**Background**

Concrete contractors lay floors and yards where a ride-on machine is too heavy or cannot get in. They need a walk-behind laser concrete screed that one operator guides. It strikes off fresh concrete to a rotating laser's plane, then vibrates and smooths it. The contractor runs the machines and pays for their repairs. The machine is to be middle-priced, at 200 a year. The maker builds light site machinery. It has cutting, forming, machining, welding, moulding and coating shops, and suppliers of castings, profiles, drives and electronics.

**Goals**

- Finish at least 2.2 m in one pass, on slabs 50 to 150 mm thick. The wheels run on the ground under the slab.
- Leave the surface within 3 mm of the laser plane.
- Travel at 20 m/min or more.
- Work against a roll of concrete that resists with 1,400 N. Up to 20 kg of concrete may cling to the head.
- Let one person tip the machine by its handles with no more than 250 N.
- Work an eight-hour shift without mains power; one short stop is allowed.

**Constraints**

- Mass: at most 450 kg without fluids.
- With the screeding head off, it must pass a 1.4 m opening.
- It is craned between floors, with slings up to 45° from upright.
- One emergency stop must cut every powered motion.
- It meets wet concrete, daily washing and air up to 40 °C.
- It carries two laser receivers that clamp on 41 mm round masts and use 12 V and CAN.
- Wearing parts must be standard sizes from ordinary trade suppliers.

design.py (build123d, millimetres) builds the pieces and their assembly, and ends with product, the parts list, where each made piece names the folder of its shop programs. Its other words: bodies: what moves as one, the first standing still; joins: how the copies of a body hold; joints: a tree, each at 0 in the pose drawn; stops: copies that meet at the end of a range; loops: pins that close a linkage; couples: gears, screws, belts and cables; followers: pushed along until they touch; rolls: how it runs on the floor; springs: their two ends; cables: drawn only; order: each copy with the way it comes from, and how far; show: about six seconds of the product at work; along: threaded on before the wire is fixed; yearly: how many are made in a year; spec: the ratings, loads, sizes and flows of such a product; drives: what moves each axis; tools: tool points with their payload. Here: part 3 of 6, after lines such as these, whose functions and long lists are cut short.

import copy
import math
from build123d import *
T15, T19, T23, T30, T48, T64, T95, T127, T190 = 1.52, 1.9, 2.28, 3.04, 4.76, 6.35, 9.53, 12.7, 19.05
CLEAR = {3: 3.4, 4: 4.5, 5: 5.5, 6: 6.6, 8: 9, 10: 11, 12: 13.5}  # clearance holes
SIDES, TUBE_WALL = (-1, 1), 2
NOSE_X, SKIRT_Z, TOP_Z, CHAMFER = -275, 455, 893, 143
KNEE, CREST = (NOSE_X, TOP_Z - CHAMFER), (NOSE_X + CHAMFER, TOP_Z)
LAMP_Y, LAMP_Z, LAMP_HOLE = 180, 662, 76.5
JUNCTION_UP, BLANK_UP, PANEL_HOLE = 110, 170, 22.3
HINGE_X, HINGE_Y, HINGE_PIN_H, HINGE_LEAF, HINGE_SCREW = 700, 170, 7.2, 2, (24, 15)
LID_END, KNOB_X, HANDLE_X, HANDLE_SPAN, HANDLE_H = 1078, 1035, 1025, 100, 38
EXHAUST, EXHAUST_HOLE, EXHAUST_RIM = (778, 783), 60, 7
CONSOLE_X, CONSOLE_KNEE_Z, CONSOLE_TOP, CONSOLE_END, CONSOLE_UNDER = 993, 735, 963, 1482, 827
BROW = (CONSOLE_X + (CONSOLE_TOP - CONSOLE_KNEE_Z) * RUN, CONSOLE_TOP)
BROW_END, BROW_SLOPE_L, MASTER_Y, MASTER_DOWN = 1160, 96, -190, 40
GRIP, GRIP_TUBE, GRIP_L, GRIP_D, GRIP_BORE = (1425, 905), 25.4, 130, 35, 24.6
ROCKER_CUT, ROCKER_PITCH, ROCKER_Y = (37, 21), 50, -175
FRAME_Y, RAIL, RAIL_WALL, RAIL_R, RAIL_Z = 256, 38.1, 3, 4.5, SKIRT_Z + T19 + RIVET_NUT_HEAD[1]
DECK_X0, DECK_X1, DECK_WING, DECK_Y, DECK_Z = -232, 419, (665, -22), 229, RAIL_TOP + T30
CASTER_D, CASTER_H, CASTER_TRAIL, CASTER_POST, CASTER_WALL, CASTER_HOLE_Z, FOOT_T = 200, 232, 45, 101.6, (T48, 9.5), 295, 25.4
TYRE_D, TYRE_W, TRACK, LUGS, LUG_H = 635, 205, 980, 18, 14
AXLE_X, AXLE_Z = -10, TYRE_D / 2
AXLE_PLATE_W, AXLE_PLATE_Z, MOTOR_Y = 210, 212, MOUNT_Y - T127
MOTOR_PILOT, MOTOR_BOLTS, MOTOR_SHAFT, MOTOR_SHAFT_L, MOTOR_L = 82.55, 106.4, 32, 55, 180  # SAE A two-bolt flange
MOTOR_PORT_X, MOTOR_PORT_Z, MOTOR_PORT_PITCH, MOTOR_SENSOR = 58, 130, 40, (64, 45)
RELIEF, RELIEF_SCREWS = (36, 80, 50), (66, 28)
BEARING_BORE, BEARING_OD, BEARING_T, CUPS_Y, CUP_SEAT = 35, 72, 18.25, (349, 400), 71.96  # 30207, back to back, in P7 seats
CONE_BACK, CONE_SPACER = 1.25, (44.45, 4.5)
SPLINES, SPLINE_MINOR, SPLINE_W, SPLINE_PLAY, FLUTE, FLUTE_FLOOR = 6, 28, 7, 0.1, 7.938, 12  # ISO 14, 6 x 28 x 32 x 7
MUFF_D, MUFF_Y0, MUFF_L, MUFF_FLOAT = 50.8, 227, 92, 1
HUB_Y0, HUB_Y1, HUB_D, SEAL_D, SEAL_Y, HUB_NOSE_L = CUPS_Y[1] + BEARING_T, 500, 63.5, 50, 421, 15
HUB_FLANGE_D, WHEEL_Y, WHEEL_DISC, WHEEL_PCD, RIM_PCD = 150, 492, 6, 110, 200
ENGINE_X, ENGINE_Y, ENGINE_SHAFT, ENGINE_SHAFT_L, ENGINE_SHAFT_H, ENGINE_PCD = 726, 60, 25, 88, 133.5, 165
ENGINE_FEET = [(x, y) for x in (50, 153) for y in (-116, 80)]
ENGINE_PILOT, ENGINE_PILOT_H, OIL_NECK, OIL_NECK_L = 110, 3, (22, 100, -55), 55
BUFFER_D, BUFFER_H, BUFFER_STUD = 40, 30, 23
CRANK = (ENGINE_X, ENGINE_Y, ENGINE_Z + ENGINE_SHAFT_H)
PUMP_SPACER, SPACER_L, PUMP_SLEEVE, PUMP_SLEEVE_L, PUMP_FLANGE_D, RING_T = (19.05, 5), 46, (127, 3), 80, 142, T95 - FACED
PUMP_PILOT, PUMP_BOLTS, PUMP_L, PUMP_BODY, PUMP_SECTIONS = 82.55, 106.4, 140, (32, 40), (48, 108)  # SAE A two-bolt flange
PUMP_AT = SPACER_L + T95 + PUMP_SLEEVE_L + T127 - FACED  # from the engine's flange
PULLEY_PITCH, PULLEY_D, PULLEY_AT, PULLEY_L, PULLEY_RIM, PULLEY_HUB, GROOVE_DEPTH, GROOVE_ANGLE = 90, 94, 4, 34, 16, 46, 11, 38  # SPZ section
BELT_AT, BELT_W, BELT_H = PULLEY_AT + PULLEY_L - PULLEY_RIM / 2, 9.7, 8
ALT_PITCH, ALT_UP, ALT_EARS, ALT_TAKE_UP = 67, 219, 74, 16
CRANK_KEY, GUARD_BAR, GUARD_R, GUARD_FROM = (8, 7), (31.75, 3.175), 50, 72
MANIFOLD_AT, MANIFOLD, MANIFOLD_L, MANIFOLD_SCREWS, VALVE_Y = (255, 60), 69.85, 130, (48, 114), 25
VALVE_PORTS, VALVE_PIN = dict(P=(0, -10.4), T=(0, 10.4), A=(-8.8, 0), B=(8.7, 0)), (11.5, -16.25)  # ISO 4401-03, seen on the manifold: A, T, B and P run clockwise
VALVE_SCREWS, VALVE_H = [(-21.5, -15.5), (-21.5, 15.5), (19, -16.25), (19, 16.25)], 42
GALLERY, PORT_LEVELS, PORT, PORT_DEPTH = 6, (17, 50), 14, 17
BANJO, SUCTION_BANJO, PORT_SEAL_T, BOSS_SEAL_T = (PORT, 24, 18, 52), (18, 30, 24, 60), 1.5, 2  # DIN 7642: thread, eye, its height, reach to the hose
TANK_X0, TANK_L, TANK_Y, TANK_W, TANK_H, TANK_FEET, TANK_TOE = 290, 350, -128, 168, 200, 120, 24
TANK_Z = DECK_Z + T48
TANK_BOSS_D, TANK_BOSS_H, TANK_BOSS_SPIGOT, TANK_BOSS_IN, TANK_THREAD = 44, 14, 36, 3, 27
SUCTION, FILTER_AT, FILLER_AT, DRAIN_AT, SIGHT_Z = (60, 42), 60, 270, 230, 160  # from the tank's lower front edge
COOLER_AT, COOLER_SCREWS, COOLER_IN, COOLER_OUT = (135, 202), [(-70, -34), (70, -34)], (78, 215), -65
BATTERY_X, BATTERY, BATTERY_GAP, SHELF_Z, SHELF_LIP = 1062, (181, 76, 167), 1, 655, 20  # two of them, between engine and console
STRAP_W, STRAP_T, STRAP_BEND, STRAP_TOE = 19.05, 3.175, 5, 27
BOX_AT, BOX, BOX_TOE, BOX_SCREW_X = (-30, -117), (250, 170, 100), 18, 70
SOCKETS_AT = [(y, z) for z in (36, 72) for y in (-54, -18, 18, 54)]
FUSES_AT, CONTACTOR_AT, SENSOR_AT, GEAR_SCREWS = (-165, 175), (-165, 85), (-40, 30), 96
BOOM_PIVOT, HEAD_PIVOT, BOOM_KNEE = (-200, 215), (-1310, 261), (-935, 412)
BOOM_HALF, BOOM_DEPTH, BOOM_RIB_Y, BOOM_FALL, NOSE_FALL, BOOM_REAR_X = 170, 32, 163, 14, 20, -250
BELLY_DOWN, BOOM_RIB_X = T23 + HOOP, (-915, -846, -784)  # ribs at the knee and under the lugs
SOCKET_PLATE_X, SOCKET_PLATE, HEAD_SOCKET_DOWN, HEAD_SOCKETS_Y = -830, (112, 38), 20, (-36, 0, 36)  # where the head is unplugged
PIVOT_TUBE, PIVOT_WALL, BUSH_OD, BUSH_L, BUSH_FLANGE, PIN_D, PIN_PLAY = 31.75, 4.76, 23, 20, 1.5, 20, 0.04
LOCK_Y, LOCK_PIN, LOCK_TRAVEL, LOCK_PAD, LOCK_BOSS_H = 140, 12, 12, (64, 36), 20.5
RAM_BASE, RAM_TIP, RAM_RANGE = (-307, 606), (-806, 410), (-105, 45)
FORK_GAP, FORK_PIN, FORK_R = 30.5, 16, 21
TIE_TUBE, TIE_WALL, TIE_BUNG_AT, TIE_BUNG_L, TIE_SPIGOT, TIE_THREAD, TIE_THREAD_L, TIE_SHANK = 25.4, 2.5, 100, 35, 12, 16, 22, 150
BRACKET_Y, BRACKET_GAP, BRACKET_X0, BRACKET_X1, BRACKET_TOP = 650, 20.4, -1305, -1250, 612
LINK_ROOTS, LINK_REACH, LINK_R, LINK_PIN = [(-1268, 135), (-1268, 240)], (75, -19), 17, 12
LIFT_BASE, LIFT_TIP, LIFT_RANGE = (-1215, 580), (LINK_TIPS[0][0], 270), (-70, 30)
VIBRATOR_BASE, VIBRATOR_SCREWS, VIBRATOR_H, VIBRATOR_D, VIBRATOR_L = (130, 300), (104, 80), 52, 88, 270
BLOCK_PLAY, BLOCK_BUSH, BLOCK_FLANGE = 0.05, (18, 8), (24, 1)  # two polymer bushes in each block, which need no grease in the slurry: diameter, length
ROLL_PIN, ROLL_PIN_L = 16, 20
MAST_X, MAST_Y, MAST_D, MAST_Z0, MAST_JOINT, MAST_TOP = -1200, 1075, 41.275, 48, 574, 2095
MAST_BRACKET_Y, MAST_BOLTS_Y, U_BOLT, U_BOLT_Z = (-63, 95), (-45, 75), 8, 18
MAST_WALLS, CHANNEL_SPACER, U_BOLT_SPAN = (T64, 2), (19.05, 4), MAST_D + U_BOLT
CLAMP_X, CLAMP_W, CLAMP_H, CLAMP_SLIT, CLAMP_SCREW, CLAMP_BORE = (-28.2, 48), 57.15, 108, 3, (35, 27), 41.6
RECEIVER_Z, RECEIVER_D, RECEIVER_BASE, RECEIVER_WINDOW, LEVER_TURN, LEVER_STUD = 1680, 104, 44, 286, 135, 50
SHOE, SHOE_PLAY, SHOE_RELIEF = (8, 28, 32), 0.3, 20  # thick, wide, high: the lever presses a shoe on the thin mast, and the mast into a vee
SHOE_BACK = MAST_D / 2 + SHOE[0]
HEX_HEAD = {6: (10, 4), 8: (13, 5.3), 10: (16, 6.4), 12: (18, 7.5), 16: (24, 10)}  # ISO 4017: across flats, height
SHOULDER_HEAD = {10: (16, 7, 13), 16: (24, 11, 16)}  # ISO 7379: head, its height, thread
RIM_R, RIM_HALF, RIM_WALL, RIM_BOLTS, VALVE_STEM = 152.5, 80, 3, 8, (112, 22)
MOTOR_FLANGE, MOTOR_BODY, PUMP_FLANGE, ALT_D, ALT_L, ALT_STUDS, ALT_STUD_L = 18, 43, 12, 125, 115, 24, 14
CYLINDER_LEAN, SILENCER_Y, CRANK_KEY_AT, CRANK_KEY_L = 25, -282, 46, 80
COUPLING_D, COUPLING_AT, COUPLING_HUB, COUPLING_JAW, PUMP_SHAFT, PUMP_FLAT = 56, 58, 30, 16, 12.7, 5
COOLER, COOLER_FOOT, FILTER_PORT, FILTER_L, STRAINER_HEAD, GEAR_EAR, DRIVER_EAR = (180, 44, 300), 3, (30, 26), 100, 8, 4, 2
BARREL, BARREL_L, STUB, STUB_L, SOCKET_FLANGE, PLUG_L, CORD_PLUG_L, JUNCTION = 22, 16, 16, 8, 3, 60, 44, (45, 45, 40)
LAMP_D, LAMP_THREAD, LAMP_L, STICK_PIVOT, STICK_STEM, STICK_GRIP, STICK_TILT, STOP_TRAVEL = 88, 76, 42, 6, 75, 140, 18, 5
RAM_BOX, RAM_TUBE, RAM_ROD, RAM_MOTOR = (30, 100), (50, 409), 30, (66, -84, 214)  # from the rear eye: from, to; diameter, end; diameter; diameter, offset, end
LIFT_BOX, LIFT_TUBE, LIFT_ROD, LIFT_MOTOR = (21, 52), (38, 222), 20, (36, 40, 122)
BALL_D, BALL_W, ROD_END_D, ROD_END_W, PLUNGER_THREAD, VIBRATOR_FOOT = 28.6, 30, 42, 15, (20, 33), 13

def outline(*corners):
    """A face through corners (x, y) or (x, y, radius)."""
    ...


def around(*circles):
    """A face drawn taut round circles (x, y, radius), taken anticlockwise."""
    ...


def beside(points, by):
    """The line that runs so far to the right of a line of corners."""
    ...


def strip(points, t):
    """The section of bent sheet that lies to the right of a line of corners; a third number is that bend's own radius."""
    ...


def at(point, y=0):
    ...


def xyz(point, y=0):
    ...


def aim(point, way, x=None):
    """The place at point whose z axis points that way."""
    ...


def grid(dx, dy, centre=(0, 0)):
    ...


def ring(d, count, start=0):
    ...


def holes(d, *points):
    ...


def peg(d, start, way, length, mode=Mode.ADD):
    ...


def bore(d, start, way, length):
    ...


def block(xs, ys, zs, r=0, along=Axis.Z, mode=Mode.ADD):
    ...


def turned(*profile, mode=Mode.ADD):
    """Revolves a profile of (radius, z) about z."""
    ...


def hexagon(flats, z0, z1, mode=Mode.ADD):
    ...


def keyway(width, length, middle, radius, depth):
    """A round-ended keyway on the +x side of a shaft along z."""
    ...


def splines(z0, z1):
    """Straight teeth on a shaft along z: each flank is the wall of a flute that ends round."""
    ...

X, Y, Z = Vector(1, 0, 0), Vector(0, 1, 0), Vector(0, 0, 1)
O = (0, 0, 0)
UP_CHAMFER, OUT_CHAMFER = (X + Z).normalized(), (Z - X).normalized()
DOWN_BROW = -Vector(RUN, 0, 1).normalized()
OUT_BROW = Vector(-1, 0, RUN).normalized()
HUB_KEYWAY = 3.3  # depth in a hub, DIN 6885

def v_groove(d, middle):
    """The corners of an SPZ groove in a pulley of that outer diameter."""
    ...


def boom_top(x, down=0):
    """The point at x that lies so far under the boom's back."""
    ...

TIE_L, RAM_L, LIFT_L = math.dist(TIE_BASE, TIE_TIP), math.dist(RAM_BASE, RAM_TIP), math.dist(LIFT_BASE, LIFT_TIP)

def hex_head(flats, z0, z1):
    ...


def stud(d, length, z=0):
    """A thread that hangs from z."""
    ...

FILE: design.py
def make_fitted_bolt(shoulder, d=LINK_PIN, thread=10, tip=None):
    with BuildPart() as bolt:
        hex_head(HEX_HEAD[d][0], 0, HEX_HEAD[d][1])
        peg(d - PIN_PLAY, O, -Z, shoulder)
        stud(thread, tip or 1.5 * thread, -shoulder)
    return bolt.part


def make_shoulder_screw(d, length, thread):
    head, high, tip = SHOULDER_HEAD[d]
    with BuildPart() as screw:
        peg(head, O, Z, high)
        hexagon(d / 2, high / 2, high, Mode.SUBTRACT)
        peg(d - PIN_PLAY, O, -Z, length)
        stud(thread, tip, -length)
    return screw.part


def make_slot_nut():
    with BuildPart() as nut:  # without its sprung ball
        extrude(Plane.XZ * outline((-6.75, 0), (-6.75, -4), (-4.35, -6.4), (4.35, -6.4), (6.75, -4), (6.75, 0), (3.9, 0), (3.9, 1.2), (-3.9, 1.2), (-3.9, 0)), 11, both=True)
        Hole(8 / 2)
    return nut.part


U_BOLT_LEG = MAST_D / 2 + T48 + 13


def make_u_bolt():
    r = U_BOLT_SPAN / 2
    with BuildPart() as bolt:
        with BuildLine() as wire:
            Line((U_BOLT_LEG, r), (0, r))
            ThreePointArc((0, r), (-r, 0), (0, -r))
            Line((0, -r), (U_BOLT_LEG, -r))
        with BuildSketch(Plane((U_BOLT_LEG, r, 0), z_dir=(-1, 0, 0))):
            Circle(U_BOLT / 2)
        sweep(path=wire.line)
    return bolt.part


def make_flanged_bush():
    with BuildPart() as bush:
        turned((PIN_D / 2, -BUSH_L), (BUSH_OD / 2 - 0.2, -BUSH_L), (BUSH_OD / 2, 0.6 - BUSH_L), (BUSH_OD / 2, 0), (15, 0), (15, BUSH_FLANGE), (PIN_D / 2, BUSH_FLANGE, 1))
    return bush.part


def make_block_bush():
    (d, length), (flange, t) = BLOCK_BUSH, BLOCK_FLANGE
    with BuildPart() as bush:
        turned((ROLL_PIN / 2, -length), (d / 2 - 0.3, -length), (d / 2, 0.8 - length), (d / 2, 0), (flange / 2, 0), (flange / 2, t), (ROLL_PIN / 2, t))
    return bush.part


def make_bearing_cup():
    with BuildPart() as cup:
        turned((29, 0), (BEARING_OD / 2, 0, 1.5), (BEARING_OD / 2, 15), (32.7, 15))
    return cup.part


def make_bearing_cone():
    with BuildPart() as cone:  # rollers and cage as one ring
        turned((BEARING_BORE / 2, CONE_BACK), (23, CONE_BACK), (23, 3), (29.7, 3), (32.4, 14), (25, 15.8), (25, BEARING_T), (BEARING_BORE / 2, BEARING_T, 1.5))
    return cone.part


def make_shaft_seal():
    r, outer = SEAL_D / 2, BEARING_OD / 2
    with BuildPart() as seal:
        turned((r + 1.8, 0), (outer, 0), (outer, 8), (outer - 3, 8), (outer - 3, 2.3), (r + 3, 2.3), (r + 3, 7.6), (r + 1.8, 7.6), (r, 5.8), (r + 1.6, 2.3))
    return seal.part


def make_mount_stud():
    with BuildPart() as plate:
        peg(BUFFER_D - 0.6, O, Z, 2)
        stud(8, BUFFER_STUD)
    return plate.part


def make_mount_rubber(high):
    with BuildPart() as rubber:
        turned((0, 2), (BUFFER_D / 2, 2), (BUFFER_D / 2, high - 2), (6.2, high - 2), (6.2, high - 9), (0, high - 9))
    return rubber.part


def make_mount_socket(high):
    with BuildPart() as plate:
        turned((0, high - 9), (6.2, high - 9), (6.2, high - 2), (BUFFER_D / 2 - 0.3, high - 2), (BUFFER_D / 2 - 0.3, high), (4, high), (4, high - 8), (0, high - 8))
    return plate.part


def make_eye_bolt():
    with BuildPart() as bolt:  # its eye turns on the screw toward the hook; both are drawn as one
        peg(34, O, Z, 13)
        stud(12, 20)
        with Locations(Location((0, 0, 30), (0, -90, 0))):
            Torus(21, 6.5)
    return bolt.part


def make_star_knob():
    with BuildPart() as knob:  # DIN 6336, 40
        with BuildSketch(Plane.XY.offset(13)) as star:
            Circle(20)
            holes(12, *ring(45, 7))
            fillet(star.vertices(), 2.4)
        extrude(amount=11)
        chamfer(knob.faces().sort_by(Axis.Z)[-1].edges(), 1.5)
        peg(14, O, Z, 13)
        stud(8, 20)
    return knob.part


def make_plunger_body():
    with BuildPart() as body:
        hex_head(22, 0, 10)
        stud(*PLUNGER_THREAD)
        Hole(LOCK_PIN / 2 + 0.03)
    return body.part


def make_plunger_pin():
    with BuildPart() as pin:
        turned((0, 10), (10.2, 10), (9.6, 21, 8), (17.3, 30, 3), (14, 41, 6), (0, 42))
        stud(LOCK_PIN, 10 + PLUNGER_THREAD[1] + LOCK_TRAVEL, 10)
    return pin.part


def hinge_leaf(s, knuckles):
    reach, half = HINGE_SCREW[0] + 14, HINGE_SCREW[1] + 10
    with BuildPart() as leaf:
        block(sorted((s * (HINGE_PIN_H + 0.5), s * reach)), (-half, half), (0, HINGE_LEAF))
        for y0, y1 in knuckles:
            block(sorted((0, s * (HINGE_PIN_H + 1))), (y0, y1), (0, HINGE_LEAF))
            peg(2 * HINGE_PIN_H - 0.4, (0, y0, HINGE_PIN_H), Y, y1 - y0)
        peg(8 + 0.06 * (s > 0), (0, -half, HINGE_PIN_H), Y, 2 * half, Mode.SUBTRACT if s > 0 else Mode.ADD)
        for j in SIDES:
            bore(CLEAR[4], (s * HINGE_SCREW[0], j * HINGE_SCREW[1], 0), Z, HINGE_LEAF)
    return leaf.part

def make_fixed_leaf():
    return hinge_leaf(-1, [(-25, -10), (10, 25)])


def make_moving_leaf():
    return hinge_leaf(1, [(-9.9, 9.9)])


def make_lid_handle():
    half = HANDLE_SPAN / 2
    with BuildPart() as handle:
        with BuildSketch(Plane.YZ):
            add(outline((-half - 8, 0), (-half + 8, 0), (-half + 8, HANDLE_H - 10, 8), (half - 8, HANDLE_H - 10, 8), (half - 8, 0), (half + 8, 0), (half + 5, HANDLE_H, 14), (-half - 5, HANDLE_H, 14)))
        extrude(amount=9, both=True)
        for s in SIDES:
            bore(5, (0, s * half, 0), Z, 12)
    return handle.part


def make_grip():
    r = GRIP_D / 2
    with BuildPart() as grip:
        turned((GRIP_BORE / 2, 0), (r + 6, 0), (r + 6, 5, 2), (r - 1, 8, 3), (r + 1, GRIP_L / 2, 200), (r - 1, GRIP_L - 8, 3), (r + 3, GRIP_L - 4, 2), (r + 1, GRIP_L + 4, 3), (0, GRIP_L + 4), (0, GRIP_L), (GRIP_BORE / 2, GRIP_L))
    return grip.part


# ---------------------------------------------------------------- bought: wheels; z points outward from the middle of the tyre
def mirrored(half):
    """A section from its half at +z."""
    return [*half, *[(p[0], -p[1], *p[2:]) for p in half[::-1] if p[1]]]


def make_tyre():
    r, w, pitch = TYRE_D / 2, TYRE_W / 2, 360 / LUGS
    tread = [[(-36, 6), (-8, 2), (16, 22), (-4, 38)], [(0, 50), (26, 36), (52, 62), (52, w + 5), (24, w + 5), (24, 72)], [(-46, 42), (-22, 44), (0, 72), (0, w + 5), (-26, w + 5), (-26, 72)]]
    flank = [(r - 34, -22), (r - 66, 12), (r - 37, 47), (r - 37, 29), (r - 51, 12), (r - 34, -5)]
    with BuildPart() as lugs:  # one pitch of one half
        for corners in tread:
            extrude(Plane.YZ.offset(r - 42) * outline(*corners), 46, dir=X)
        turned((r - 80, -20), (r - 80, w), (r - 9, w, 24), (r, 30), (r, -20), mode=Mode.INTERSECT)
        extrude(Plane.XY.offset(w - 22) * outline(*flank), 20, dir=Z)
    with BuildPart() as tyre:
        turned(*mirrored([(RIM_R, RIM_HALF - 16), (RIM_R, RIM_HALF), (RIM_R + 14, RIM_HALF), (RIM_R + 48, w - 3, 120), (r - 26, w - 12), (r - LUG_H, w - 22)]))
        turned(*mirrored([(RIM_R - 1, RIM_HALF - 16), (RIM_R + 20, RIM_HALF - 14), (RIM_R + 60, w - 26), (r - 50, w - 28)]), mode=Mode.SUBTRACT)
        add([copy.deepcopy(lugs.part).rotate(Axis.X, 180 * j).rotate(Axis.Z, pitch * (k + j * 0.3)) for k in range(LUGS) for j in (0, 1)])
    return tyre.part


DISC_Z = WHEEL_Y - TRACK / 2


def make_rim():
    seat = mirrored([(RIM_R + 15, RIM_HALF + 7), (RIM_R + 12, RIM_HALF), (RIM_R, RIM_HALF), (RIM_R, RIM_HALF - 24), (RIM_R - 9, RIM_HALF - 30), (RIM_R - 10, RIM_HALF - 48), (RIM_R - 20, RIM_HALF - 54), (RIM_R - 22, 12)])
    with BuildPart() as rim:
        turned(*seat, *beside(seat, RIM_WALL)[::-1])
        peg(2 * (RIM_R - 23), (0, 0, DISC_Z), Z, WHEEL_DISC)
        for x, y in ring(RIM_PCD, RIM_BOLTS, 10):
            peg(15, (x, y, DISC_Z), -Z, 6)  # welded nuts
        with Locations(*ring(RIM_PCD, RIM_BOLTS, 10)):
            Hole(8 / 2)
        with Locations(*ring(WHEEL_PCD, 4, 45)):
            Hole(CLEAR[12] / 2)
        Hole(HUB_D / 2 + 0.25)
        peg(8, (0, -RIM_R + 22, VALVE_STEM[1] - 4), (0, 1, 1), 32)
    return rim.part


RELIEF_TAPS = [(-MOTOR_PORT_X, y, z - MOTOR_PORT_Z) for z, y in grid(*RELIEF_SCREWS)]


def make_wheel_motor():
    half = MOTOR_BOLTS / 2
    with BuildPart() as motor:  # the ports face -x
        extrude(around((0, -half, 14), (0, 0, 48)), -MOTOR_FLANGE)
        extrude(around((0, half, 14), (0, 0, 48)), -MOTOR_FLANGE)
        peg(MOTOR_PILOT, O, Z, 6)
        peg(2 * MOTOR_BODY - 8, O, -Z, 70)
        block((-MOTOR_BODY, MOTOR_BODY), (-MOTOR_BODY, MOTOR_BODY), (-MOTOR_L + 8, -55), 18)
        block((-MOTOR_PORT_X, 0), (-22, 22), (-MOTOR_PORT_Z - RELIEF[1] / 2, -MOTOR_PORT_Z + RELIEF[1] / 2), 6, Axis.X)
        peg(12, (0, 0, -MOTOR_SENSOR[1]), -X, MOTOR_SENSOR[0])  # speed sensor
        for x, y in grid(54, 54):
            peg(14, (x, y, -MOTOR_L), Z, 8)
        for mouth in RELIEF_TAPS:
            bore(8, mouth, X, 16)
        for s in SIDES:
            bore(10, (-MOTOR_PORT_X, 0, s * MOTOR_PORT_PITCH / 2 - MOTOR_PORT_Z), X, 14)
            bore(CLEAR[12], (0, s * half, 0), -Z, MOTOR_FLANGE)
        bore(MOTOR_SHAFT + 0.06, (0, 0, 6), -Z, 46)
        bore(MOTOR_SHAFT + 12.1, (0, 0, -40.05), Z, 10.1)  # the shaft's thrust collar
    return motor.part


def make_motor_shaft():
    with BuildPart() as shaft:
        turned((0, -40), (MOTOR_SHAFT / 2 + 6, -40), (MOTOR_SHAFT / 2 + 6, -30), (MOTOR_SHAFT / 2, -30), (MOTOR_SHAFT / 2, MOTOR_SHAFT_L - 1), (MOTOR_SHAFT / 2 - 1, MOTOR_SHAFT_L), (0, MOTOR_SHAFT_L))
        splines(MUFF_Y0 - MUFF_FLOAT - MOTOR_Y, MOTOR_SHAFT_L + FLUTE)
    return shaft.part


RELIEF_PORTS = [(RELIEF[0] / 2, s * MOTOR_PORT_PITCH / 2, RELIEF[2] / 2) for s in SIDES]


def make_relief_block():
    l, w, h = RELIEF
    with BuildPart() as body:  # on the motor's ports, with its own O-rings
        block((0, l), (-w / 2, w / 2), (-h / 2, h / 2), 2, Axis.X)
        extrude(Plane.YZ.offset(l) * outline(*ring(20, 6)), 14, dir=X)  # tow screw: two turns out, the wheel runs free
        for s in SIDES:
            extrude(Plane((l / 2, s * w / 2, 0), z_dir=s * Y) * outline(*ring(22, 6)), 14, dir=s * Y)  # relief valves
            bore(10, (0, s * MOTOR_PORT_PITCH / 2, 0), X, 14)
        for mouth in RELIEF_PORTS:
            bore(PORT, mouth, -Z, 14)
        for y, z in grid(*RELIEF_SCREWS):
            bore(CLEAR[8], (0, y, z), X, l)
    return body.part


CASTER_AXLE = (CASTER_TRAIL, CASTER_D / 2 - CASTER_H)


def make_caster_stem():
    with BuildPart() as stem:
        turned((0, 0), (42, 0), (42, -7, 3), (12, -7), (12, -14), (20, -14), (20, -18), (0, -18))
        peg(20, O, Z, 25)
    return stem.part


def make_caster_fork():
    x, z = CASTER_AXLE
    with BuildPart() as fork:
        with BuildSketch(Plane.XZ):
            add(outline((-44, -7), (52, -7), (118, -24), (118, -44), (58, -40, 20), (x + 24, z - 20, 20), (x - 18, z - 20, 20), (-44, -45, 30)))
        extrude(amount=33, both=True)
        extrude(Plane.XZ * outline((-60, -14), (52, -14), (130, -32), (130, 2 * z), (-60, 2 * z)), 28, both=True, mode=Mode.SUBTRACT)
        extrude(Plane.XZ * strip([(108, -22), (150, -32), (158, -62), (186, -70)], T30), 25, both=True)  # brake pedal
        bore(24.1, O, -Z, 14)
        peg(20, (x, -33, z), Y, 66)
        for s in SIDES:
            extrude(Plane((x, s * 33, z), z_dir=s * Y) * outline(*ring(22, 6)), 8, dir=s * Y)
    return fork.part


def make_caster_wheel():
    r = CASTER_D / 2 - 18
    with BuildPart() as wheel:
        turned(*mirrored([(10.05, 27.8), (22, 27.8), (24, 8, 4), (r - 9, 6, 4), (r - 6, 24), (r, 24)]))
        with Locations(*[Rot(0, 0, 45 * k) * Pos(r / 2 + 8, 0, 0) for k in range(8)]):
            Box(r - 26, 4, 32)
    return wheel.part


def make_caster_tread():
    with BuildPart() as tread:
        turned(*mirrored([(CASTER_D / 2 - 18, 24), (CASTER_D / 2, 24, 9)]))
    return tread.part


# ---------------------------------------------------------------- bought: engine, with its origin on the flange and the crankshaft along x
ENGINE_BOLTS = [(0, y, z) for y, z in ring(ENGINE_PCD, 4, 45)]
OIL_WAY = (Y + Z).normalized()  # over the side rail, at the service door
OIL_MOUTH = Vector(OIL_NECK) + OIL_WAY * OIL_NECK_L
SILENCER_MOUTH = (EXHAUST[0] - ENGINE_X, SILENCER_Y, EXHAUST[1] - CRANK[2])


def make_engine_block():
    lean = Plane((82, 0, 0), X, (0, -math.cos(math.radians(CYLINDER_LEAN)), math.sin(math.radians(CYLINDER_LEAN))))
    with BuildPart() as engine:
        peg(186, O, X, 22)
        peg(ENGINE_PILOT, O, -X, ENGINE_PILOT_H)
        extrude(Plane.YZ.offset(8) * outline((-112, -120, 15), (112, -120, 15), (112, 108, 70), (-112, 108, 50)), 142, dir=X)
        block((30, 173), (-132, 96), (-ENGINE_SHAFT_H, -120), 12)
        with Locations(lean):
            with Locations((0, 0, 160)):
                Box(100, 96, 200)
            with Locations(*[(0, 0, z) for z in range(126, 235, 12)]):
                Box(130, 126, 4)  # fins
            with Locations((0, 0, 270)):
                Cylinder(42, 24)
        for x in (30, 128):
            block((x, x + 20), (-40, 60), (100, 150))  # tank stays
        block((50, 110), (-215, -165), (120, 185))  # exhaust elbow
        peg(72, (40, 112, 62), X, 105)  # starter motor
        peg(28, OIL_NECK, OIL_WAY, OIL_NECK_L)
        bore(20, OIL_MOUTH, -OIL_WAY, 14)
        bore(14, OIL_MOUTH, -OIL_WAY, 90)
        for mouth in ENGINE_BOLTS:
            bore(8, mouth, X, 18)
        for x, y in ENGINE_FEET:
            bore(10, (x, y, -ENGINE_SHAFT_H), Z, 16)
        bore(ENGINE_SHAFT + 0.06, (60, 0, 0), -X, 60 + ENGINE_PILOT_H)
    return engine.part


def make_dipstick():
    with BuildPart() as cap:
        peg(30, O, Z, 6)
        block((-14, 14), (-3, 3), (0, 22), 2, Axis.Y)
        stud(20, 12)
        peg(7, O, -Z, 80)
    return cap.part


def make_fan_cover():
    with BuildPart() as cover:
        revolve(outline((150, 0), (150, 118), (270, 118, 25), (270, 95), (318, 88, 14), (318, 0)), Axis.X)
        for y, z in ring(120, 12):
            bore(20, (318, y, z), -X, 4)
        peg(18, (295, -65, 35), (0, -1, 0.6), 70)  # starter grip
    return cover.part


def make_fuel_tank():
    with BuildPart() as tank:
        block((10, 270), (-105, 160), (150, 312))
        fillet(tank.edges(), 18)
        peg(66, (150, 40, 312), Z, 22)
    return tank.part


def make_silencer():
    with BuildPart() as silencer:  # with the air cleaner behind it
        block((5, 135), (SILENCER_Y, -120), (185, 312), 22, Axis.Y)  # silencer
        block((150, 270), (SILENCER_Y, -135), (190, 310), 25)  # air cleaner
        block((130, 155), (-240, -170), (200, 240))
        bore(30, SILENCER_MOUTH, Y, 40)
    return silencer.part


def make_spark_arrester():
    with BuildPart() as pipe:
        turned((12, -15), (15, -15), (15, 0), (22, 0), (22, 30), (20, 30), (20, 4), (12, 4))
    return pipe.part


def make_crankshaft():
    with BuildPart() as shaft:
        turned((0, -60), (ENGINE_SHAFT / 2, -60), (ENGINE_SHAFT / 2, ENGINE_SHAFT_L - 1), (ENGINE_SHAFT / 2 - 1, ENGINE_SHAFT_L), (0, ENGINE_SHAFT_L))
        keyway(CRANK_KEY[0], CRANK_KEY_L, CRANK_KEY_AT, ENGINE_SHAFT / 2, 4)
    return shaft.part


def jaws(z, start, turn):
    for k in range(3):
        revolve(Plane.XZ.rotated((0, 0, start + 120 * k)) * outline((16, z), (COUPLING_D / 2, z), (COUPLING_D / 2, z + COUPLING_JAW - 1), (16, z + COUPLING_JAW - 1)), Axis.Z, turn)


def coupling_hub(shaft, start):
    with BuildPart() as hub:
        peg(COUPLING_D, O, Z, COUPLING_HUB)
        jaws(COUPLING_HUB, start, 35)
        Hole(shaft / 2)
        if shaft == ENGINE_SHAFT:
            block((0, shaft / 2 + HUB_KEYWAY), (-CRANK_KEY[0] / 2, CRANK_KEY[0] / 2), (0, COUPLING_HUB), mode=Mode.SUBTRACT)
        else:
            block((PUMP_FLAT, shaft), (-shaft / 2, shaft / 2), (0, COUPLING_HUB))
        bore(6, (0, 0, COUPLING_HUB / 2), Y, COUPLING_D)
    return hub.part


def make_engine_hub():
    return coupling_hub(ENGINE_SHAFT, -17.5)


def make_pump_hub():
    return coupling_hub(PUMP_SHAFT, 42.5)


def make_spider():
    with BuildPart() as spider:
        for start in (17.5, 77.5):
            jaws(0.5, start, 25)
        turned((8, 0), (16, 0), (16, COUPLING_JAW), (8, COUPLING_JAW))
    return spider.part


PUMP_INLET, PUMP_OUTLETS = (0, -PUMP_BODY[1], PUMP_SECTIONS[0]), [(0, PUMP_BODY[1], z) for z in PUMP_SECTIONS]


def make_pump():
    high, wide = PUMP_BODY
    with BuildPart() as pump:
        extrude(around((-PUMP_BOLTS / 2, 0, 12), (0, -4, 44), (PUMP_BOLTS / 2, 0, 12), (0, 4, 44)), PUMP_FLANGE)
        peg(PUMP_PILOT, O, -Z, 6)
        block((-high, high), (-wide, wide), (PUMP_FLANGE, PUMP_L), 14)
        for z in PUMP_SECTIONS:
            peg(22, (high, 0, z + 14), X, 10)  # relief valves
        for s in SIDES:
            bore(CLEAR[10], (s * PUMP_BOLTS / 2, 0, 0), Z, PUMP_FLANGE)
        bore(SUCTION_BANJO[0], PUMP_INLET, Y, 14)
        for mouth in PUMP_OUTLETS:
            bore(PORT, mouth, -Y, 14)
        bore(PUMP_SHAFT + 0.06, (0, 0, -6), Z, 36)
    return pump.part


def make_pump_shaft():
    with BuildPart() as shaft:
        peg(PUMP_SHAFT, (0, 0, 30), -Z, 72)
        block((PUMP_FLAT, PUMP_SHAFT), (-PUMP_SHAFT, PUMP_SHAFT), (-42, -10), mode=Mode.SUBTRACT)
    return shaft.part


def make_alternator():
    r = ALT_D / 2
    with BuildPart() as alternator:
        turned((0, 0), (r, 0, 6), (r, 40), (r - 3, 40), (r - 3, 62), (r, 62), (r, ALT_L - 20, 8), (r - 14, ALT_L, 6), (0, ALT_L))
        extrude(around((0, -ALT_EARS, 12), (0, ALT_EARS, 12)), 14)
        for x, y in ring(90, 10):
            bore(12, (x, y, ALT_L), -Z, 8)
        for s in SIDES:
            bore(8, (0, s * ALT_EARS, 0), Z, 14)
        bore(17.06, O, Z, 50)
        for s in SIDES:  # earth and output studs
            peg(8, (s * ALT_STUDS, 0, ALT_L), Z, ALT_STUD_L)
    return alternator.part


def make_alternator_rotor():
    d, middle = ALT_PITCH + PULLEY_D - PULLEY_PITCH, BELT_AT - SPACER_L - T95
    with BuildPart() as rotor:
        turned((0, middle - 8), (d / 2, middle - 8), *v_groove(d, middle), (d / 2, middle + 8), (8.5, middle + 8), (8.5, 50), (0, 50))
    return rotor.part


def make_belt():
    foot = BELT_W / 2 - BELT_H * math.tan(math.radians(GROOVE_ANGLE / 2))
    with BuildPart() as belt:
        path = around((0, 0, PULLEY_D / 2), (ALT_UP, 0, (ALT_PITCH + PULLEY_D - PULLEY_PITCH) / 2)).outer_wire()
        with BuildSketch(Plane.XZ):
            add(outline((-PULLEY_D / 2, -BELT_W / 2), (BELT_H - PULLEY_D / 2, -foot), (BELT_H - PULLEY_D / 2, foot), (-PULLEY_D / 2, BELT_W / 2)))
        sweep(path=path)
    return belt.part


# ---------------------------------------------------------------- bought: hydraulics
def make_hose_end(banjo, hose):
    """A banjo eye swaged on the hose, which runs off along x; only the bolt turns as it is tightened."""
    thread, eye, high, reach = banjo
    with BuildPart() as end:
        turned((0, 0), (eye / 2, 0, 0.8), (eye / 2, high, 0.8), (0, high))
        peg(hose[1] - 2, (0, 0, high / 2), X, reach)
        peg(hose[1] + 5, (reach, 0, high / 2), -X, 30)
        Hole(thread / 2 + 0.05)
        peg(thread + 5, (0, 0, 4), Z, high - 8, Mode.SUBTRACT)
        bore(hose[0], (0, 0, high / 2), X, reach)
    return end.part


def make_banjo_bolt(banjo):
    thread, _, high, _ = banjo
    grip = high + 2 * PORT_SEAL_T
    with BuildPart() as bolt:
        peg(thread + 8, O, Z, 1.5)
        hex_head(thread + 5 + (thread > PORT), 1.5, 8)
        stud(thread, grip + 12)
        bore(thread / 2 + 1, (0, 0, -4), -Z, grip + 12)
        bore(thread / 2 - 1, (-thread, 0, -grip / 2), X, 2 * thread)
    return bolt.part


def make_screw_plug(d, flats, length):
    with BuildPart() as plug:
        hex_head(flats, 0, 7)
        stud(d, length)
    return plug.part


def make_sight_glass():
    with BuildPart() as glass:
        hex_head(36, 0, 7)
        turned((0, 7), (13, 7), (13, 18, 10), (0, 18))
        stud(TANK_THREAD, 14)
    return glass.part


def make_valve():
    with BuildPart() as valve:
        block((-34, 34), (-23, 23), (0, VALVE_H), 3)
        for s in SIDES:
            peg(40, (s * 34, 0, 22), s * X, 58)
            peg(24, (s * 92, 0, 22), s * X, 12)
            block(sorted((s * 42, s * 70)), (-14, 14), (38, 72), 3)  # coil plug
        with Locations(*VALVE_SCREWS):
            Hole(CLEAR[5] / 2)
        for x, y in VALVE_PORTS.values():
            bore(GALLERY, (x, y, 0), Z, 20)
        peg(3, (*VALVE_PIN, 0), -Z, 3)  # locating pin
    return valve.part


def make_strainer():
    with BuildPart() as strainer:
        hex_head(36, 0, STRAINER_HEAD)
        stud(TANK_THREAD, 14)
        peg(24, O, -Z, 90)
        bore(SUCTION_BANJO[0], (0, 0, STRAINER_HEAD), -Z, 80)
    return strainer.part


def make_return_filter():
    reach, high = FILTER_PORT
    with BuildPart() as head:
        turned((0, 0), (reach - 3, 0), (reach - 3, 44, 4), (0, 44))
        hex_head(24, 44, 52)
        peg(24, (0, 0, high), X, reach)
        stud(TANK_THREAD, 14)
        peg(24, O, -Z, FILTER_L)
        bore(PORT, (reach, 0, high), -X, 14)
    return head.part


def make_filler_cap():
    with BuildPart() as cap:
        turned((0, 0), (18, 0), (18, 10), (28, 12), (28, 36, 6), (0, 38))
        stud(TANK_THREAD, 14)
    return cap.part


COOLER_PORTS = [((COOLER_IN[0], -COOLER[1] / 2, COOLER_IN[1]), -Y), ((COOLER_OUT, 0, COOLER[2]), Z)]


def make_cooler():
    l, w, h = COOLER[0] / 2, COOLER[1] / 2, COOLER[2]
    with BuildPart() as cooler:
        block((-l, l), (-w, w), (0, h))
        with Locations(*[(0, w, z) for z in range(40, h - 15, 15)]):
            Box(2 * l - 50, 12, 8, mode=Mode.SUBTRACT)  # fins
        block((-l, l), (-w - 22, -w), (0, COOLER_FOOT))
        peg(120, (0, -w, h - 95), -Y, 34)
        revolve(Plane((0, -w, h - 95)) * outline((22, -34), (56, -34), (56, -6), (22, -6)), Axis((0, 0, h - 95), Y), mode=Mode.SUBTRACT)
        with Locations(*[Pos(0, -w - 20, h - 95) * Rot(0, 360 * k / 7, 0) * Pos(37, 0, 0) * Rot(40, 0, 0) for k in range(7)]):
            Box(34, 2, 24)  # fan
        for x, y in COOLER_SCREWS:
            bore(CLEAR[6], (x, y, 0), Z, COOLER_FOOT)
        for mouth, out in COOLER_PORTS:
            bore(PORT, mouth, -out, 14)
    return cooler.part


# ---------------------------------------------------------------- bought: electrics
BATTERY_POSTS = [(s * 76, 26, BATTERY[2] + 14) for s in SIDES]
FUSE_BOX, CONTACTOR, SENSOR = (76, 76, 55), (70, 56, 68), (70, 40, 28)


def make_battery():
    with BuildPart() as battery:
        block((-BATTERY[0] / 2, BATTERY[0] / 2), (-BATTERY[1] / 2, BATTERY[1] / 2), (0, BATTERY[2]), 6)
        chamfer(battery.faces().sort_by(Axis.Z)[-1].edges(), 3)
        for s in SIDES:  # the strap lies between the vent covers
            block((-45, 45), sorted((s * (STRAP_W / 2 + 0.2), s * (STRAP_W / 2 + 20))), (BATTERY[2], BATTERY[2] + 4), 4)
        for top in BATTERY_POSTS:
            peg(16, top, -Z, 14)
    return battery.part


TERMINAL_FUSE_H = 16


def make_terminal_fuse():
    with BuildPart() as fuse:
        block((-13, 13), (-13, 13), (-10, TERMINAL_FUSE_H), 4)
        bore(16, O, -Z, 10)
    return fuse.part


def make_eared_case(size, span=GEAR_SCREWS, ear=GEAR_EAR, screw=6):
    """A relay box, contactor, sensor or driver module on two screws."""
    with BuildPart() as case:
        block((-size[0] / 2, size[0] / 2), (-size[1] / 2, size[1] / 2), (0, size[2]), 4)
        chamfer(case.faces().sort_by(Axis.Z)[-1].edges(), 2)
        extrude(around((-span / 2, 0, 1.5 * screw), (span / 2, 0, 1.5 * screw)), ear)
        with Locations(*ring(span, 2)):
            Hole(CLEAR[screw] / 2)
    return case.part


def make_grommet(hole):
    r = hole / 2
    with BuildPart() as grommet:
        turned((r - 4, -4, 1.5), (r - 0.5, -4), (r + 1.5, 0), (r, 0), (r, T30), (r + 4, T30), (r + 3, T30 + 3), (r - 4, T30 + 3, 1.5))
    return grommet.part


def make_socket():
    with BuildPart() as socket:
        hex_head(27, 0, SOCKET_FLANGE)
        peg(STUB, (0, 0, SOCKET_FLANGE), Z, STUB_L)
        stud(BARREL, BARREL_L)
    return socket.part


def make_plug():
    with BuildPart() as plug:
        turned((STUB / 2, 0), (12.5, 0), (12.5, 14), (11, 14), (11, 42), (10, 42), (10, PLUG_L - 6), (8, PLUG_L), (0, PLUG_L), (0, STUB_L), (STUB / 2, STUB_L))
    return plug.part


def make_blank():
    with BuildPart() as blank:
        turned((0, 0), (14, 0), (14, 3, 2), (9, 3), (9, 2), (0, 2))
        stud(BARREL, 10)
    return blank.part


def make_cord_plug():
    with BuildPart() as plug:
        turned((STUB / 2, 0), (11, 0), (11, 13), (9, 13), (9, 28), (6, 31), (4.5, CORD_PLUG_L), (0, CORD_PLUG_L), (0, STUB_L), (STUB / 2, STUB_L))
    return plug.part


def make_junction():
    l, w, h = JUNCTION
    with BuildPart() as junction:
        block((-l / 2, l / 2), (-w / 2, w / 2), (0, h), 4)
        chamfer(junction.faces().sort_by(Axis.Z)[-1].edges(), 2)
        peg(STUB, (0, -w / 2 - STUB_L, h / 2), Y, w + 2 * STUB_L)
        stud(BARREL, BARREL_L)
    return junction.part


def make_lamp():
    r = LAMP_D / 2
    with BuildPart() as lamp:
        turned((0, -LAMP_L), (18, -LAMP_L), (LAMP_THREAD / 2, -14), (LAMP_THREAD / 2, 0), (r, 0), (r, 8, 3), (r - 8, 8), (r - 8, 2), (r - 11, 2), (12, -28), (0, -28))
        for x, y in ring(32, 4, 45):
            peg(13, (x, y, -28), Z, 22)
    return lamp.part


def make_lamp_lens():
    r = LAMP_D / 2 - 8
    with BuildPart() as lens:
        turned((0, 2), (r, 2), (r, 8), (r / 2, 12, 60), (0, 12))
    return lens.part


def make_stop_body():
    with BuildPart() as body:
        turned((0, 0), (15, 0), (15, 14), (0, 14))
        stud(BARREL, 50)
        bore(16.1, (0, 0, 14), -Z, 10 + STOP_TRAVEL)
    return body.part


def make_stop_button():
    with BuildPart() as button:
        turned((0, 4), (8, 4), (8, 14 + STOP_TRAVEL), (20, 14 + STOP_TRAVEL), (20, 34, 5), (0, 37))
    return button.part


def make_dial(key=0):
    """A knob or, with a key's length, a key switch."""
    with BuildPart() as dial:
        turned((0, 0), (15, 0), (15, 5), (12, 6), (11, 9 if key else 22, 2), (0, 9 if key else 22))
        stud(BARREL, 34)
        if key:
            block((-13, 13), (-1.5, 1.5), (5, key), 6, Axis.Y)
    return dial.part


def make_meter():
    with BuildPart() as meter:
        turned((0, -36), (26, -36), (26, 0), (29, 0), (29, 6, 2), (24, 6), (24, 3), (0, 3))
    return meter.part


def make_rocker():
    l, w = ROCKER_CUT[0] / 2, ROCKER_CUT[1] / 2
    with BuildPart() as rocker:
        block((-l - 5, l + 5), (-w - 2.5, w + 2.5), (0, 3), 4)
        extrude(Plane.XZ * outline((-l, 3), (l, 3), (l, 12, 2), (0, 8, 30), (-l, 9, 2)), w - 1, both=True)
        block((-l + 2.5, l - 2.5), (-w + 0.1, w - 0.1), (-28, 0))
        for s in SIDES:  # snap arms
            extrude(Plane.XZ * outline((s * (l - 1.1), 0), (s * (l - 0.1), 0), (s * (l - 0.1), -T23), (s * (l + 0.5), -T23), (s * (l - 1.5), -20), (s * (l - 3), -20), (s * (l - 3), -17), (s * (l - 2.2), -17)), 4, both=True)
    return rocker.part


def make_stick_base():
    with BuildPart() as base:
        turned((0, 0), (24, 0), (24, 5, 2), (15, 12, 2), (0, 12))
        stud(BARREL, 38)
        with Locations((0, 0, STICK_PIVOT)):
            Sphere(9.05, mode=Mode.SUBTRACT)
    return base.part


def make_stick_stem():
    with BuildPart() as stem:
        with Locations((0, 0, STICK_PIVOT)):
            Sphere(9)
        peg(9, (0, 0, STICK_PIVOT), Z, STICK_STEM - STICK_PIVOT)
        peg(14, (0, 0, STICK_STEM), -Z, 22)
    return stem.part


def make_stick_grip():
    with BuildPart() as grip:
        for up, ahead, long, wide in ((0, 0, 15, 15), (0.08, 0, 19, 18), (0.3, 3, 16, 15), (0.62, 5, 19, 17), (0.88, 0, 21, 17), (1, -9, 13, 12)):
            with BuildSketch(Plane((ahead, 0, STICK_STEM + up * STICK_GRIP))):
                Ellipse(long, wide)
        loft()
    return grip.part


# ---------------------------------------------------------------- bought: actuators, rod ends, vibrator, receivers
PISTON = 20


def eye(d, pin, wide, z, toward, reach):
    extrude(Plane.XZ * around((0, z, d / 2), (0, z + toward * reach, d / 2 - 1)), wide / 2, both=True)
    bore(pin, (0, -wide, z), Y, 2 * wide)


def actuator_case(box, tube, rod, motor, pin, stroke):
    """From the rear eye along z: gear case, screw tube and the motor beside it."""
    with BuildPart() as case:
        eye(2 * pin - 2, pin, rod, 0, 1, box[0])
        extrude(Plane.XY.offset(box[0]) * around((0, 0, tube[0] / 2 + (rod - 17) * 0.8), (motor[1], 0, motor[0] / 2 + 3)), box[1] - box[0], dir=Z)
        extrude(Plane.XY.offset(box[1] - 0.4 * (box[1] - box[0])) * around((0, 0, tube[0] / 2 + (rod - 15) * 0.8), (motor[1], 0, motor[0] / 2 + 5)), 5, dir=Z)  # the case's joint
        peg(tube[0], (0, 0, box[1]), Z, tube[1] - box[1] - 14)
        peg(motor[0], (motor[1], 0, box[1]), Z, motor[2] - box[1])
        chamfer(case.faces().filter_by(Plane.XY).filter_by_position(Axis.Z, motor[2] - 1, motor[2] + 1).edges(), 4)
        bore(rod + 0.1, (0, 0, box[1]), Z, tube[1])
        bore(rod + 8, (0, 0, box[1]), Z, stroke + PISTON)
    return case.part


def actuator_rod(box, rod, pin, length, retract):
    start = box[1] - retract
    with BuildPart() as part:
        peg(rod + 7.9, (0, 0, start), Z, PISTON)
        peg(rod, (0, 0, start), Z, length - start - pin)
        eye(2 * pin - 2, pin, rod, length, -1, pin)
    return part.part


def make_ram_case():
    _, off, end = RAM_MOTOR
    with BuildPart() as case:
        add(actuator_case(RAM_BOX, RAM_TUBE, RAM_ROD, RAM_MOTOR, FORK_PIN, RAM_RANGE[1] - RAM_RANGE[0]))
        peg(20, (off, 0, end), Z, 3)
        extrude(Plane((off, 0, end + 3)) * outline(*ring(6 / math.cos(math.pi / 6), 6)), 10, dir=-Z, mode=Mode.SUBTRACT)  # a 6 mm key winds the head down without current
    return case.part


def make_ram_rod():
    return actuator_rod(RAM_BOX, RAM_ROD, FORK_PIN, RAM_L, RAM_RANGE[0])


def make_lift_case():
    return actuator_case(LIFT_BOX, LIFT_TUBE, LIFT_ROD, LIFT_MOTOR, LINK_PIN, LIFT_RANGE[1] - LIFT_RANGE[0])


def make_lift_rod():
    return actuator_rod(LIFT_BOX, LIFT_ROD, LINK_PIN, LIFT_L, LIFT_RANGE[0])


def make_wiper_cap(tube, rod):
    with BuildPart() as cap:
        turned((rod / 2 + 0.05, tube[1] - 14), (tube[0] / 2 + 1.5, tube[1] - 14), (tube[0] / 2 + 1.5, tube[1], 2), (rod / 2 + 0.05, tube[1]))
    return cap.part


def make_rod_end():
    with BuildPart() as end:
        peg(ROD_END_D, (0, -ROD_END_W / 2, 0), Y, ROD_END_W)
        turned((0, 10), (7, 10), (7, 26), (TIE_THREAD / 2, 30), (TIE_THREAD / 2, TIE_SHANK - 1), (TIE_THREAD / 2 - 1, TIE_SHANK), (0, TIE_SHANK))
        Sphere(BALL_D / 2 + 0.03, mode=Mode.SUBTRACT)
    return end.part


def make_rod_ball():
    with BuildPart() as ball:
        Sphere(BALL_D / 2)
        Cylinder(10, BALL_W)
        Hole(FORK_PIN / 2)
    return ball.part


VIBRATOR_CORE = 60


def make_vibrator():
    r = VIBRATOR_D / 2
    with BuildPart() as vibrator:
        revolve(outline(*mirrored([(0, VIBRATOR_CORE), (r, VIBRATOR_CORE), (r, VIBRATOR_CORE - 6), (r - 4, VIBRATOR_CORE - 6)])), Axis.Y)
        for y in range(-36, 37, 12):  # cooling ribs
            peg(VIBRATOR_D - 2, (0, y - 2, 0), Y, 4)
        block((-VIBRATOR_BASE[0] / 2 + 2, VIBRATOR_BASE[0] / 2 - 2), (-52, 52), (-VIBRATOR_H, VIBRATOR_FOOT - VIBRATOR_H), 8)
        block((-28, 28), (-52, 52), (-VIBRATOR_H, -20))
        block((-30, 30), (-34, 34), (20, r + 22), 8)  # terminal box
        block((-33, 33), (-37, 37), (r + 22, r + 26), 10)
        for x, y in grid(48, 56):
            peg(7, (x, y, r + 26), Z, 2.5)  # its lid's screws
        peg(16, (30, 0, r + 10), X, 14)
        bore(15.06, (0, -VIBRATOR_CORE, 0), Y, 2 * VIBRATOR_CORE)
        for x, y in grid(*VIBRATOR_SCREWS):
            bore(CLEAR[8], (x, y, -VIBRATOR_H), Z, VIBRATOR_FOOT)
    return vibrator.part


def make_weight_cover():
    r, length = VIBRATOR_D / 2, VIBRATOR_L / 2 - VIBRATOR_CORE
    with BuildPart() as cover:
        turned((r - 4, 0), (r, 0), (r, 6), (r - 2, 6), (r - 2, 22), (r, 24), (r, 30), (r - 2, 32), (r - 2, length, 14), (0, length), (0, length - 2), (r - 4, length - 2, 12))
        for x, y in ring(VIBRATOR_D - 1, 4, 45):
            peg(6, (x, y, 0), Z, 10)  # screws
    return cover.part


def make_vibrator_rotor():
    with BuildPart() as rotor:
        peg(15, (0, -VIBRATOR_CORE - 50, 0), Y, 2 * VIBRATOR_CORE + 100)
        for s in SIDES:
            extrude(Plane.XZ.offset(s * (VIBRATOR_CORE + 23.1)) * around((0, 0, 13), (-14, -16, 14), (14, -16, 14)), 23, both=True)
    return rotor.part


LEAD_WAY, LEAD_ROOT, LEAD_NECK = X.rotate(Axis.Y, 65), Vector(RECEIVER_D / 2 + 10, 0, RECEIVER_BASE / 2), 20
LEAD_SEAT = LEAD_ROOT + LEAD_WAY * LEAD_NECK


def receiver_section(flats):
    return outline(*[(x, y, 16) for x, y in ring(flats / math.cos(math.pi / 8), 8, 22.5)])

def make_receiver_base():
    with BuildPart() as base:
        extrude(receiver_section(RECEIVER_D - 2), RECEIVER_BASE)
        chamfer(base.faces().sort_by(Axis.Z)[0].edges(), 4)
        peg(26, (0, 0, RECEIVER_BASE / 2), X, RECEIVER_D / 2 + 22)
        peg(20, LEAD_ROOT + X, -Y, 20)  # service socket
        bore(11, LEAD_ROOT + X - Y * 20, Y, 4)
        peg(STUB, LEAD_ROOT, LEAD_WAY, LEAD_NECK + STUB_L)
        Hole(MAST_D / 2 + 0.4)
        for s in SIDES:  # the lever goes on either side
            with Locations(Pos(0, 0, RECEIVER_BASE / 2) * Rot(0, 0, s * LEVER_TURN)):
                Cylinder(8 / 2, RECEIVER_D, rotation=(0, 90, 0), align=(Align.CENTER, Align.CENTER, Align.MIN), mode=Mode.SUBTRACT)
                Box(SHOE_BACK + SHOE_PLAY, SHOE[1] + SHOE_PLAY, SHOE[2] + SHOE_PLAY, align=(Align.MIN, Align.CENTER, Align.CENTER), mode=Mode.SUBTRACT)
                Box(MAST_D / 2 + 2, SHOE_RELIEF, RECEIVER_BASE, align=(Align.MAX, Align.CENTER, Align.CENTER), mode=Mode.SUBTRACT)
    return base.part


def make_receiver_shoe():
    with BuildPart() as shoe:
        Box(SHOE_BACK, *SHOE[1:], align=(Align.MIN, Align.CENTER, Align.CENTER))
        with Locations(((MAST_D - CLAMP_BORE) / 2, 0)):  # hollowed to the coated mast
            Hole(CLAMP_BORE / 2)
    return shoe.part


def make_receiver_window():
    with BuildPart() as window:
        extrude(receiver_section(RECEIVER_D - 8), RECEIVER_WINDOW)
        Hole(MAST_D / 2 + 0.5)
    return window.part


def make_receiver_cap():
    with BuildPart() as cap:
        extrude(receiver_section(RECEIVER_D - 2), 15)
        turned((0, 0), (RECEIVER_D / 2 + 4, 0), (RECEIVER_D / 2 + 4, 4), (MAST_D / 2 + 10, 14, 30), (0, 14), mode=Mode.INTERSECT)  # domed, to shed the rain
        Hole(MAST_D / 2 + 0.4)
    return cap.part


def make_clamping_lever():
    with BuildPart() as lever:
        turned((0, 0), (6, 0), (6, 8), (8, 9), (8, 29, 3), (0, 29))
        extrude(Plane.XZ * around((0, 21, 5.5), (56, 27, 4)), 5, both=True)
        stud(8, LEVER_STUD)
    return lever.part


# ---------------------------------------------------------------- places
def on_axle(s, y, way=1):
    """A place on the axle, so far out on side s; z points outward and y up."""
    return aim((AXLE_X, s * y, AXLE_Z), s * way * Y, -s * way * X)


def on_crank(z):
    return aim(Vector(CRANK) - X * z, -X, Z)


def handed(s):
    """Turns a piece of the right side over for the left."""
    return Rot(0 if s > 0 else 180, 0, 0)


def on_panel(point, down=0):
    return Pos(*point, CONSOLE_TOP - down)


def in_boom(x, down, y):
    """A place so far under the boom's back, with z square to it."""
    return at(boom_top(x, down), y) * Rot(0, BOOM_FALL if x > BOOM_KNEE[0] else -NOSE_FALL, 0)


def across(point, y, way):
    """A pin's or bolt's place in the side view, with its head toward way."""
    return aim(xyz(point, y), way * Y)


OVER = Rot(180, 0, 0)
MID_RAIL, FORK_Y, CHEEK_Y = RAIL_Z + RAIL / 2, (FORK_GAP + T64) / 2, (BRACKET_GAP + T48) / 2
FORK_HALF, CHEEK_HALF, FITTED_L, SWIVEL_L = FORK_GAP / 2 + T64, BRACKET_GAP / 2 + T48, 30, 90
ENGINE, ALTERNATOR, PUMP = Pos(CRANK), on_crank(SPACER_L + T95) * Pos(ALT_UP, 0, 0), on_crank(PUMP_AT)
VALVE_BLOCK, OIL_TANK, OIL_COOLER, CONTROLS = Pos(*MANIFOLD_AT, DECK_Z), Pos(TANK_X0, TANK_Y, TANK_Z), Pos(*COOLER_AT, DECK_Z), Pos(*BOX_AT, DECK_Z)
TANK_BOSSES = [OIL_TANK * place for place in (
    aim((DRAIN_AT, 0, 0), -Z), aim(xyz(SUCTION, TANK_W / 2), Y), aim((TANK_L, 0, SIGHT_Z), X), *[aim((x, 0, TANK_H + T19), Z, Y) for x in (FILTER_AT, FILLER_AT)])]
DRAIN, STRAINER, SIGHT, FILTER, FILLER = [place * Pos(0, 0, TANK_BOSS_H + BOSS_SEAL_T) for place in TANK_BOSSES]
RELIEFS = [Pos(AXLE_X + MOTOR_PORT_X, s * (MOTOR_Y - MOTOR_PORT_Z), AXLE_Z) for s in SIDES]

# A port's z points out of it, and its x the way that the hose leaves.
SUCTION_PORTS = [STRAINER * aim((0, 0, STRAINER_HEAD), Z, -Y), PUMP * aim(PUMP_INLET, -Y, X)]
WORK_PORTS = [VALVE_BLOCK * aim((i * MANIFOLD / 2, s * VALVE_Y, PORT_LEVELS[0]), i * X, -Z) for s in SIDES for i in SIDES]
WHEEL_MOUTHS = [place.position + mouth for s, place in zip(SIDES, RELIEFS) for mouth in RELIEF_PORTS[::s]]
WHEEL_PORTS = [aim(mouth, Z, (port.position - mouth).project_to_plane(Plane.XY)) for mouth, port in zip(WHEEL_MOUTHS, WORK_PORTS)]
PUMP_PORTS = [PUMP * aim(mouth, Y, X) for mouth in PUMP_OUTLETS]
FEED_PORTS = [VALVE_BLOCK * aim((0, s * MANIFOLD_L / 2, PORT_LEVELS[1]), s * Y, Z) for s in SIDES]
HOT, COLD = [OIL_COOLER * aim(mouth, out, way) for (mouth, out), way in zip(COOLER_PORTS, (X, -Y))]
SPENT, BACK = VALVE_BLOCK * aim((0, MANIFOLD_L / 2, PORT_LEVELS[0]), Y, X), FILTER * aim((FILTER_PORT[0], 0, FILTER_PORT[1]), X, Y)
PORTS = [*WORK_PORTS, *WHEEL_PORTS, *PUMP_PORTS, *FEED_PORTS, SPENT, HOT, COLD, BACK]

SHELF = Pos(BATTERY_X, 0, SHELF_Z + T30) * Rot(0, 0, 90)
BATTERIES = [SHELF * Pos(s * (BATTERY[0] + 2 * BATTERY_GAP) / 2, 0, 0) for s in SIDES]
HEAD_PANEL = in_boom(SOCKET_PLATE_X, BELLY_DOWN + T15, 0)
BOX_SOCKETS, HEAD_SOCKETS = [CONTROLS * aim((BOX[0] / 2, y, z), X) for y, z in SOCKETS_AT], [HEAD_PANEL * aim((0, y, -HEAD_SOCKET_DOWN), -X) for y in HEAD_SOCKETS_Y]
SOCKETS = BOX_SOCKETS + HEAD_SOCKETS
NOSE_JUNCTION, NOSE_BLANK = [aim(Vector(xyz(KNEE)) + UP_CHAMFER * up, OUT_CHAMFER, UP_CHAMFER) for up in (JUNCTION_UP, BLANK_UP)]
MASTER = aim(Vector(xyz(BROW, MASTER_Y)) + DOWN_BROW * MASTER_DOWN, OUT_BROW, Y)
LAMPS = [aim((NOSE_X, s * LAMP_Y, LAMP_Z), -X) for s in SIDES]
RECEIVERS = [Pos(MAST_X, s * MAST_Y, RECEIVER_Z) for s in SIDES]
LEAD_PLUGS = [r * aim(LEAD_SEAT, LEAD_WAY, Y) for r in RECEIVERS]
NOSE_PLUGS = [NOSE_JUNCTION * aim((0, s * JUNCTION[1] / 2, JUNCTION[2] / 2), s * Y) for s in SIDES]
LEVER_WAYS = [X.rotate(Axis.Z, s * LEVER_TURN) for s in SIDES]
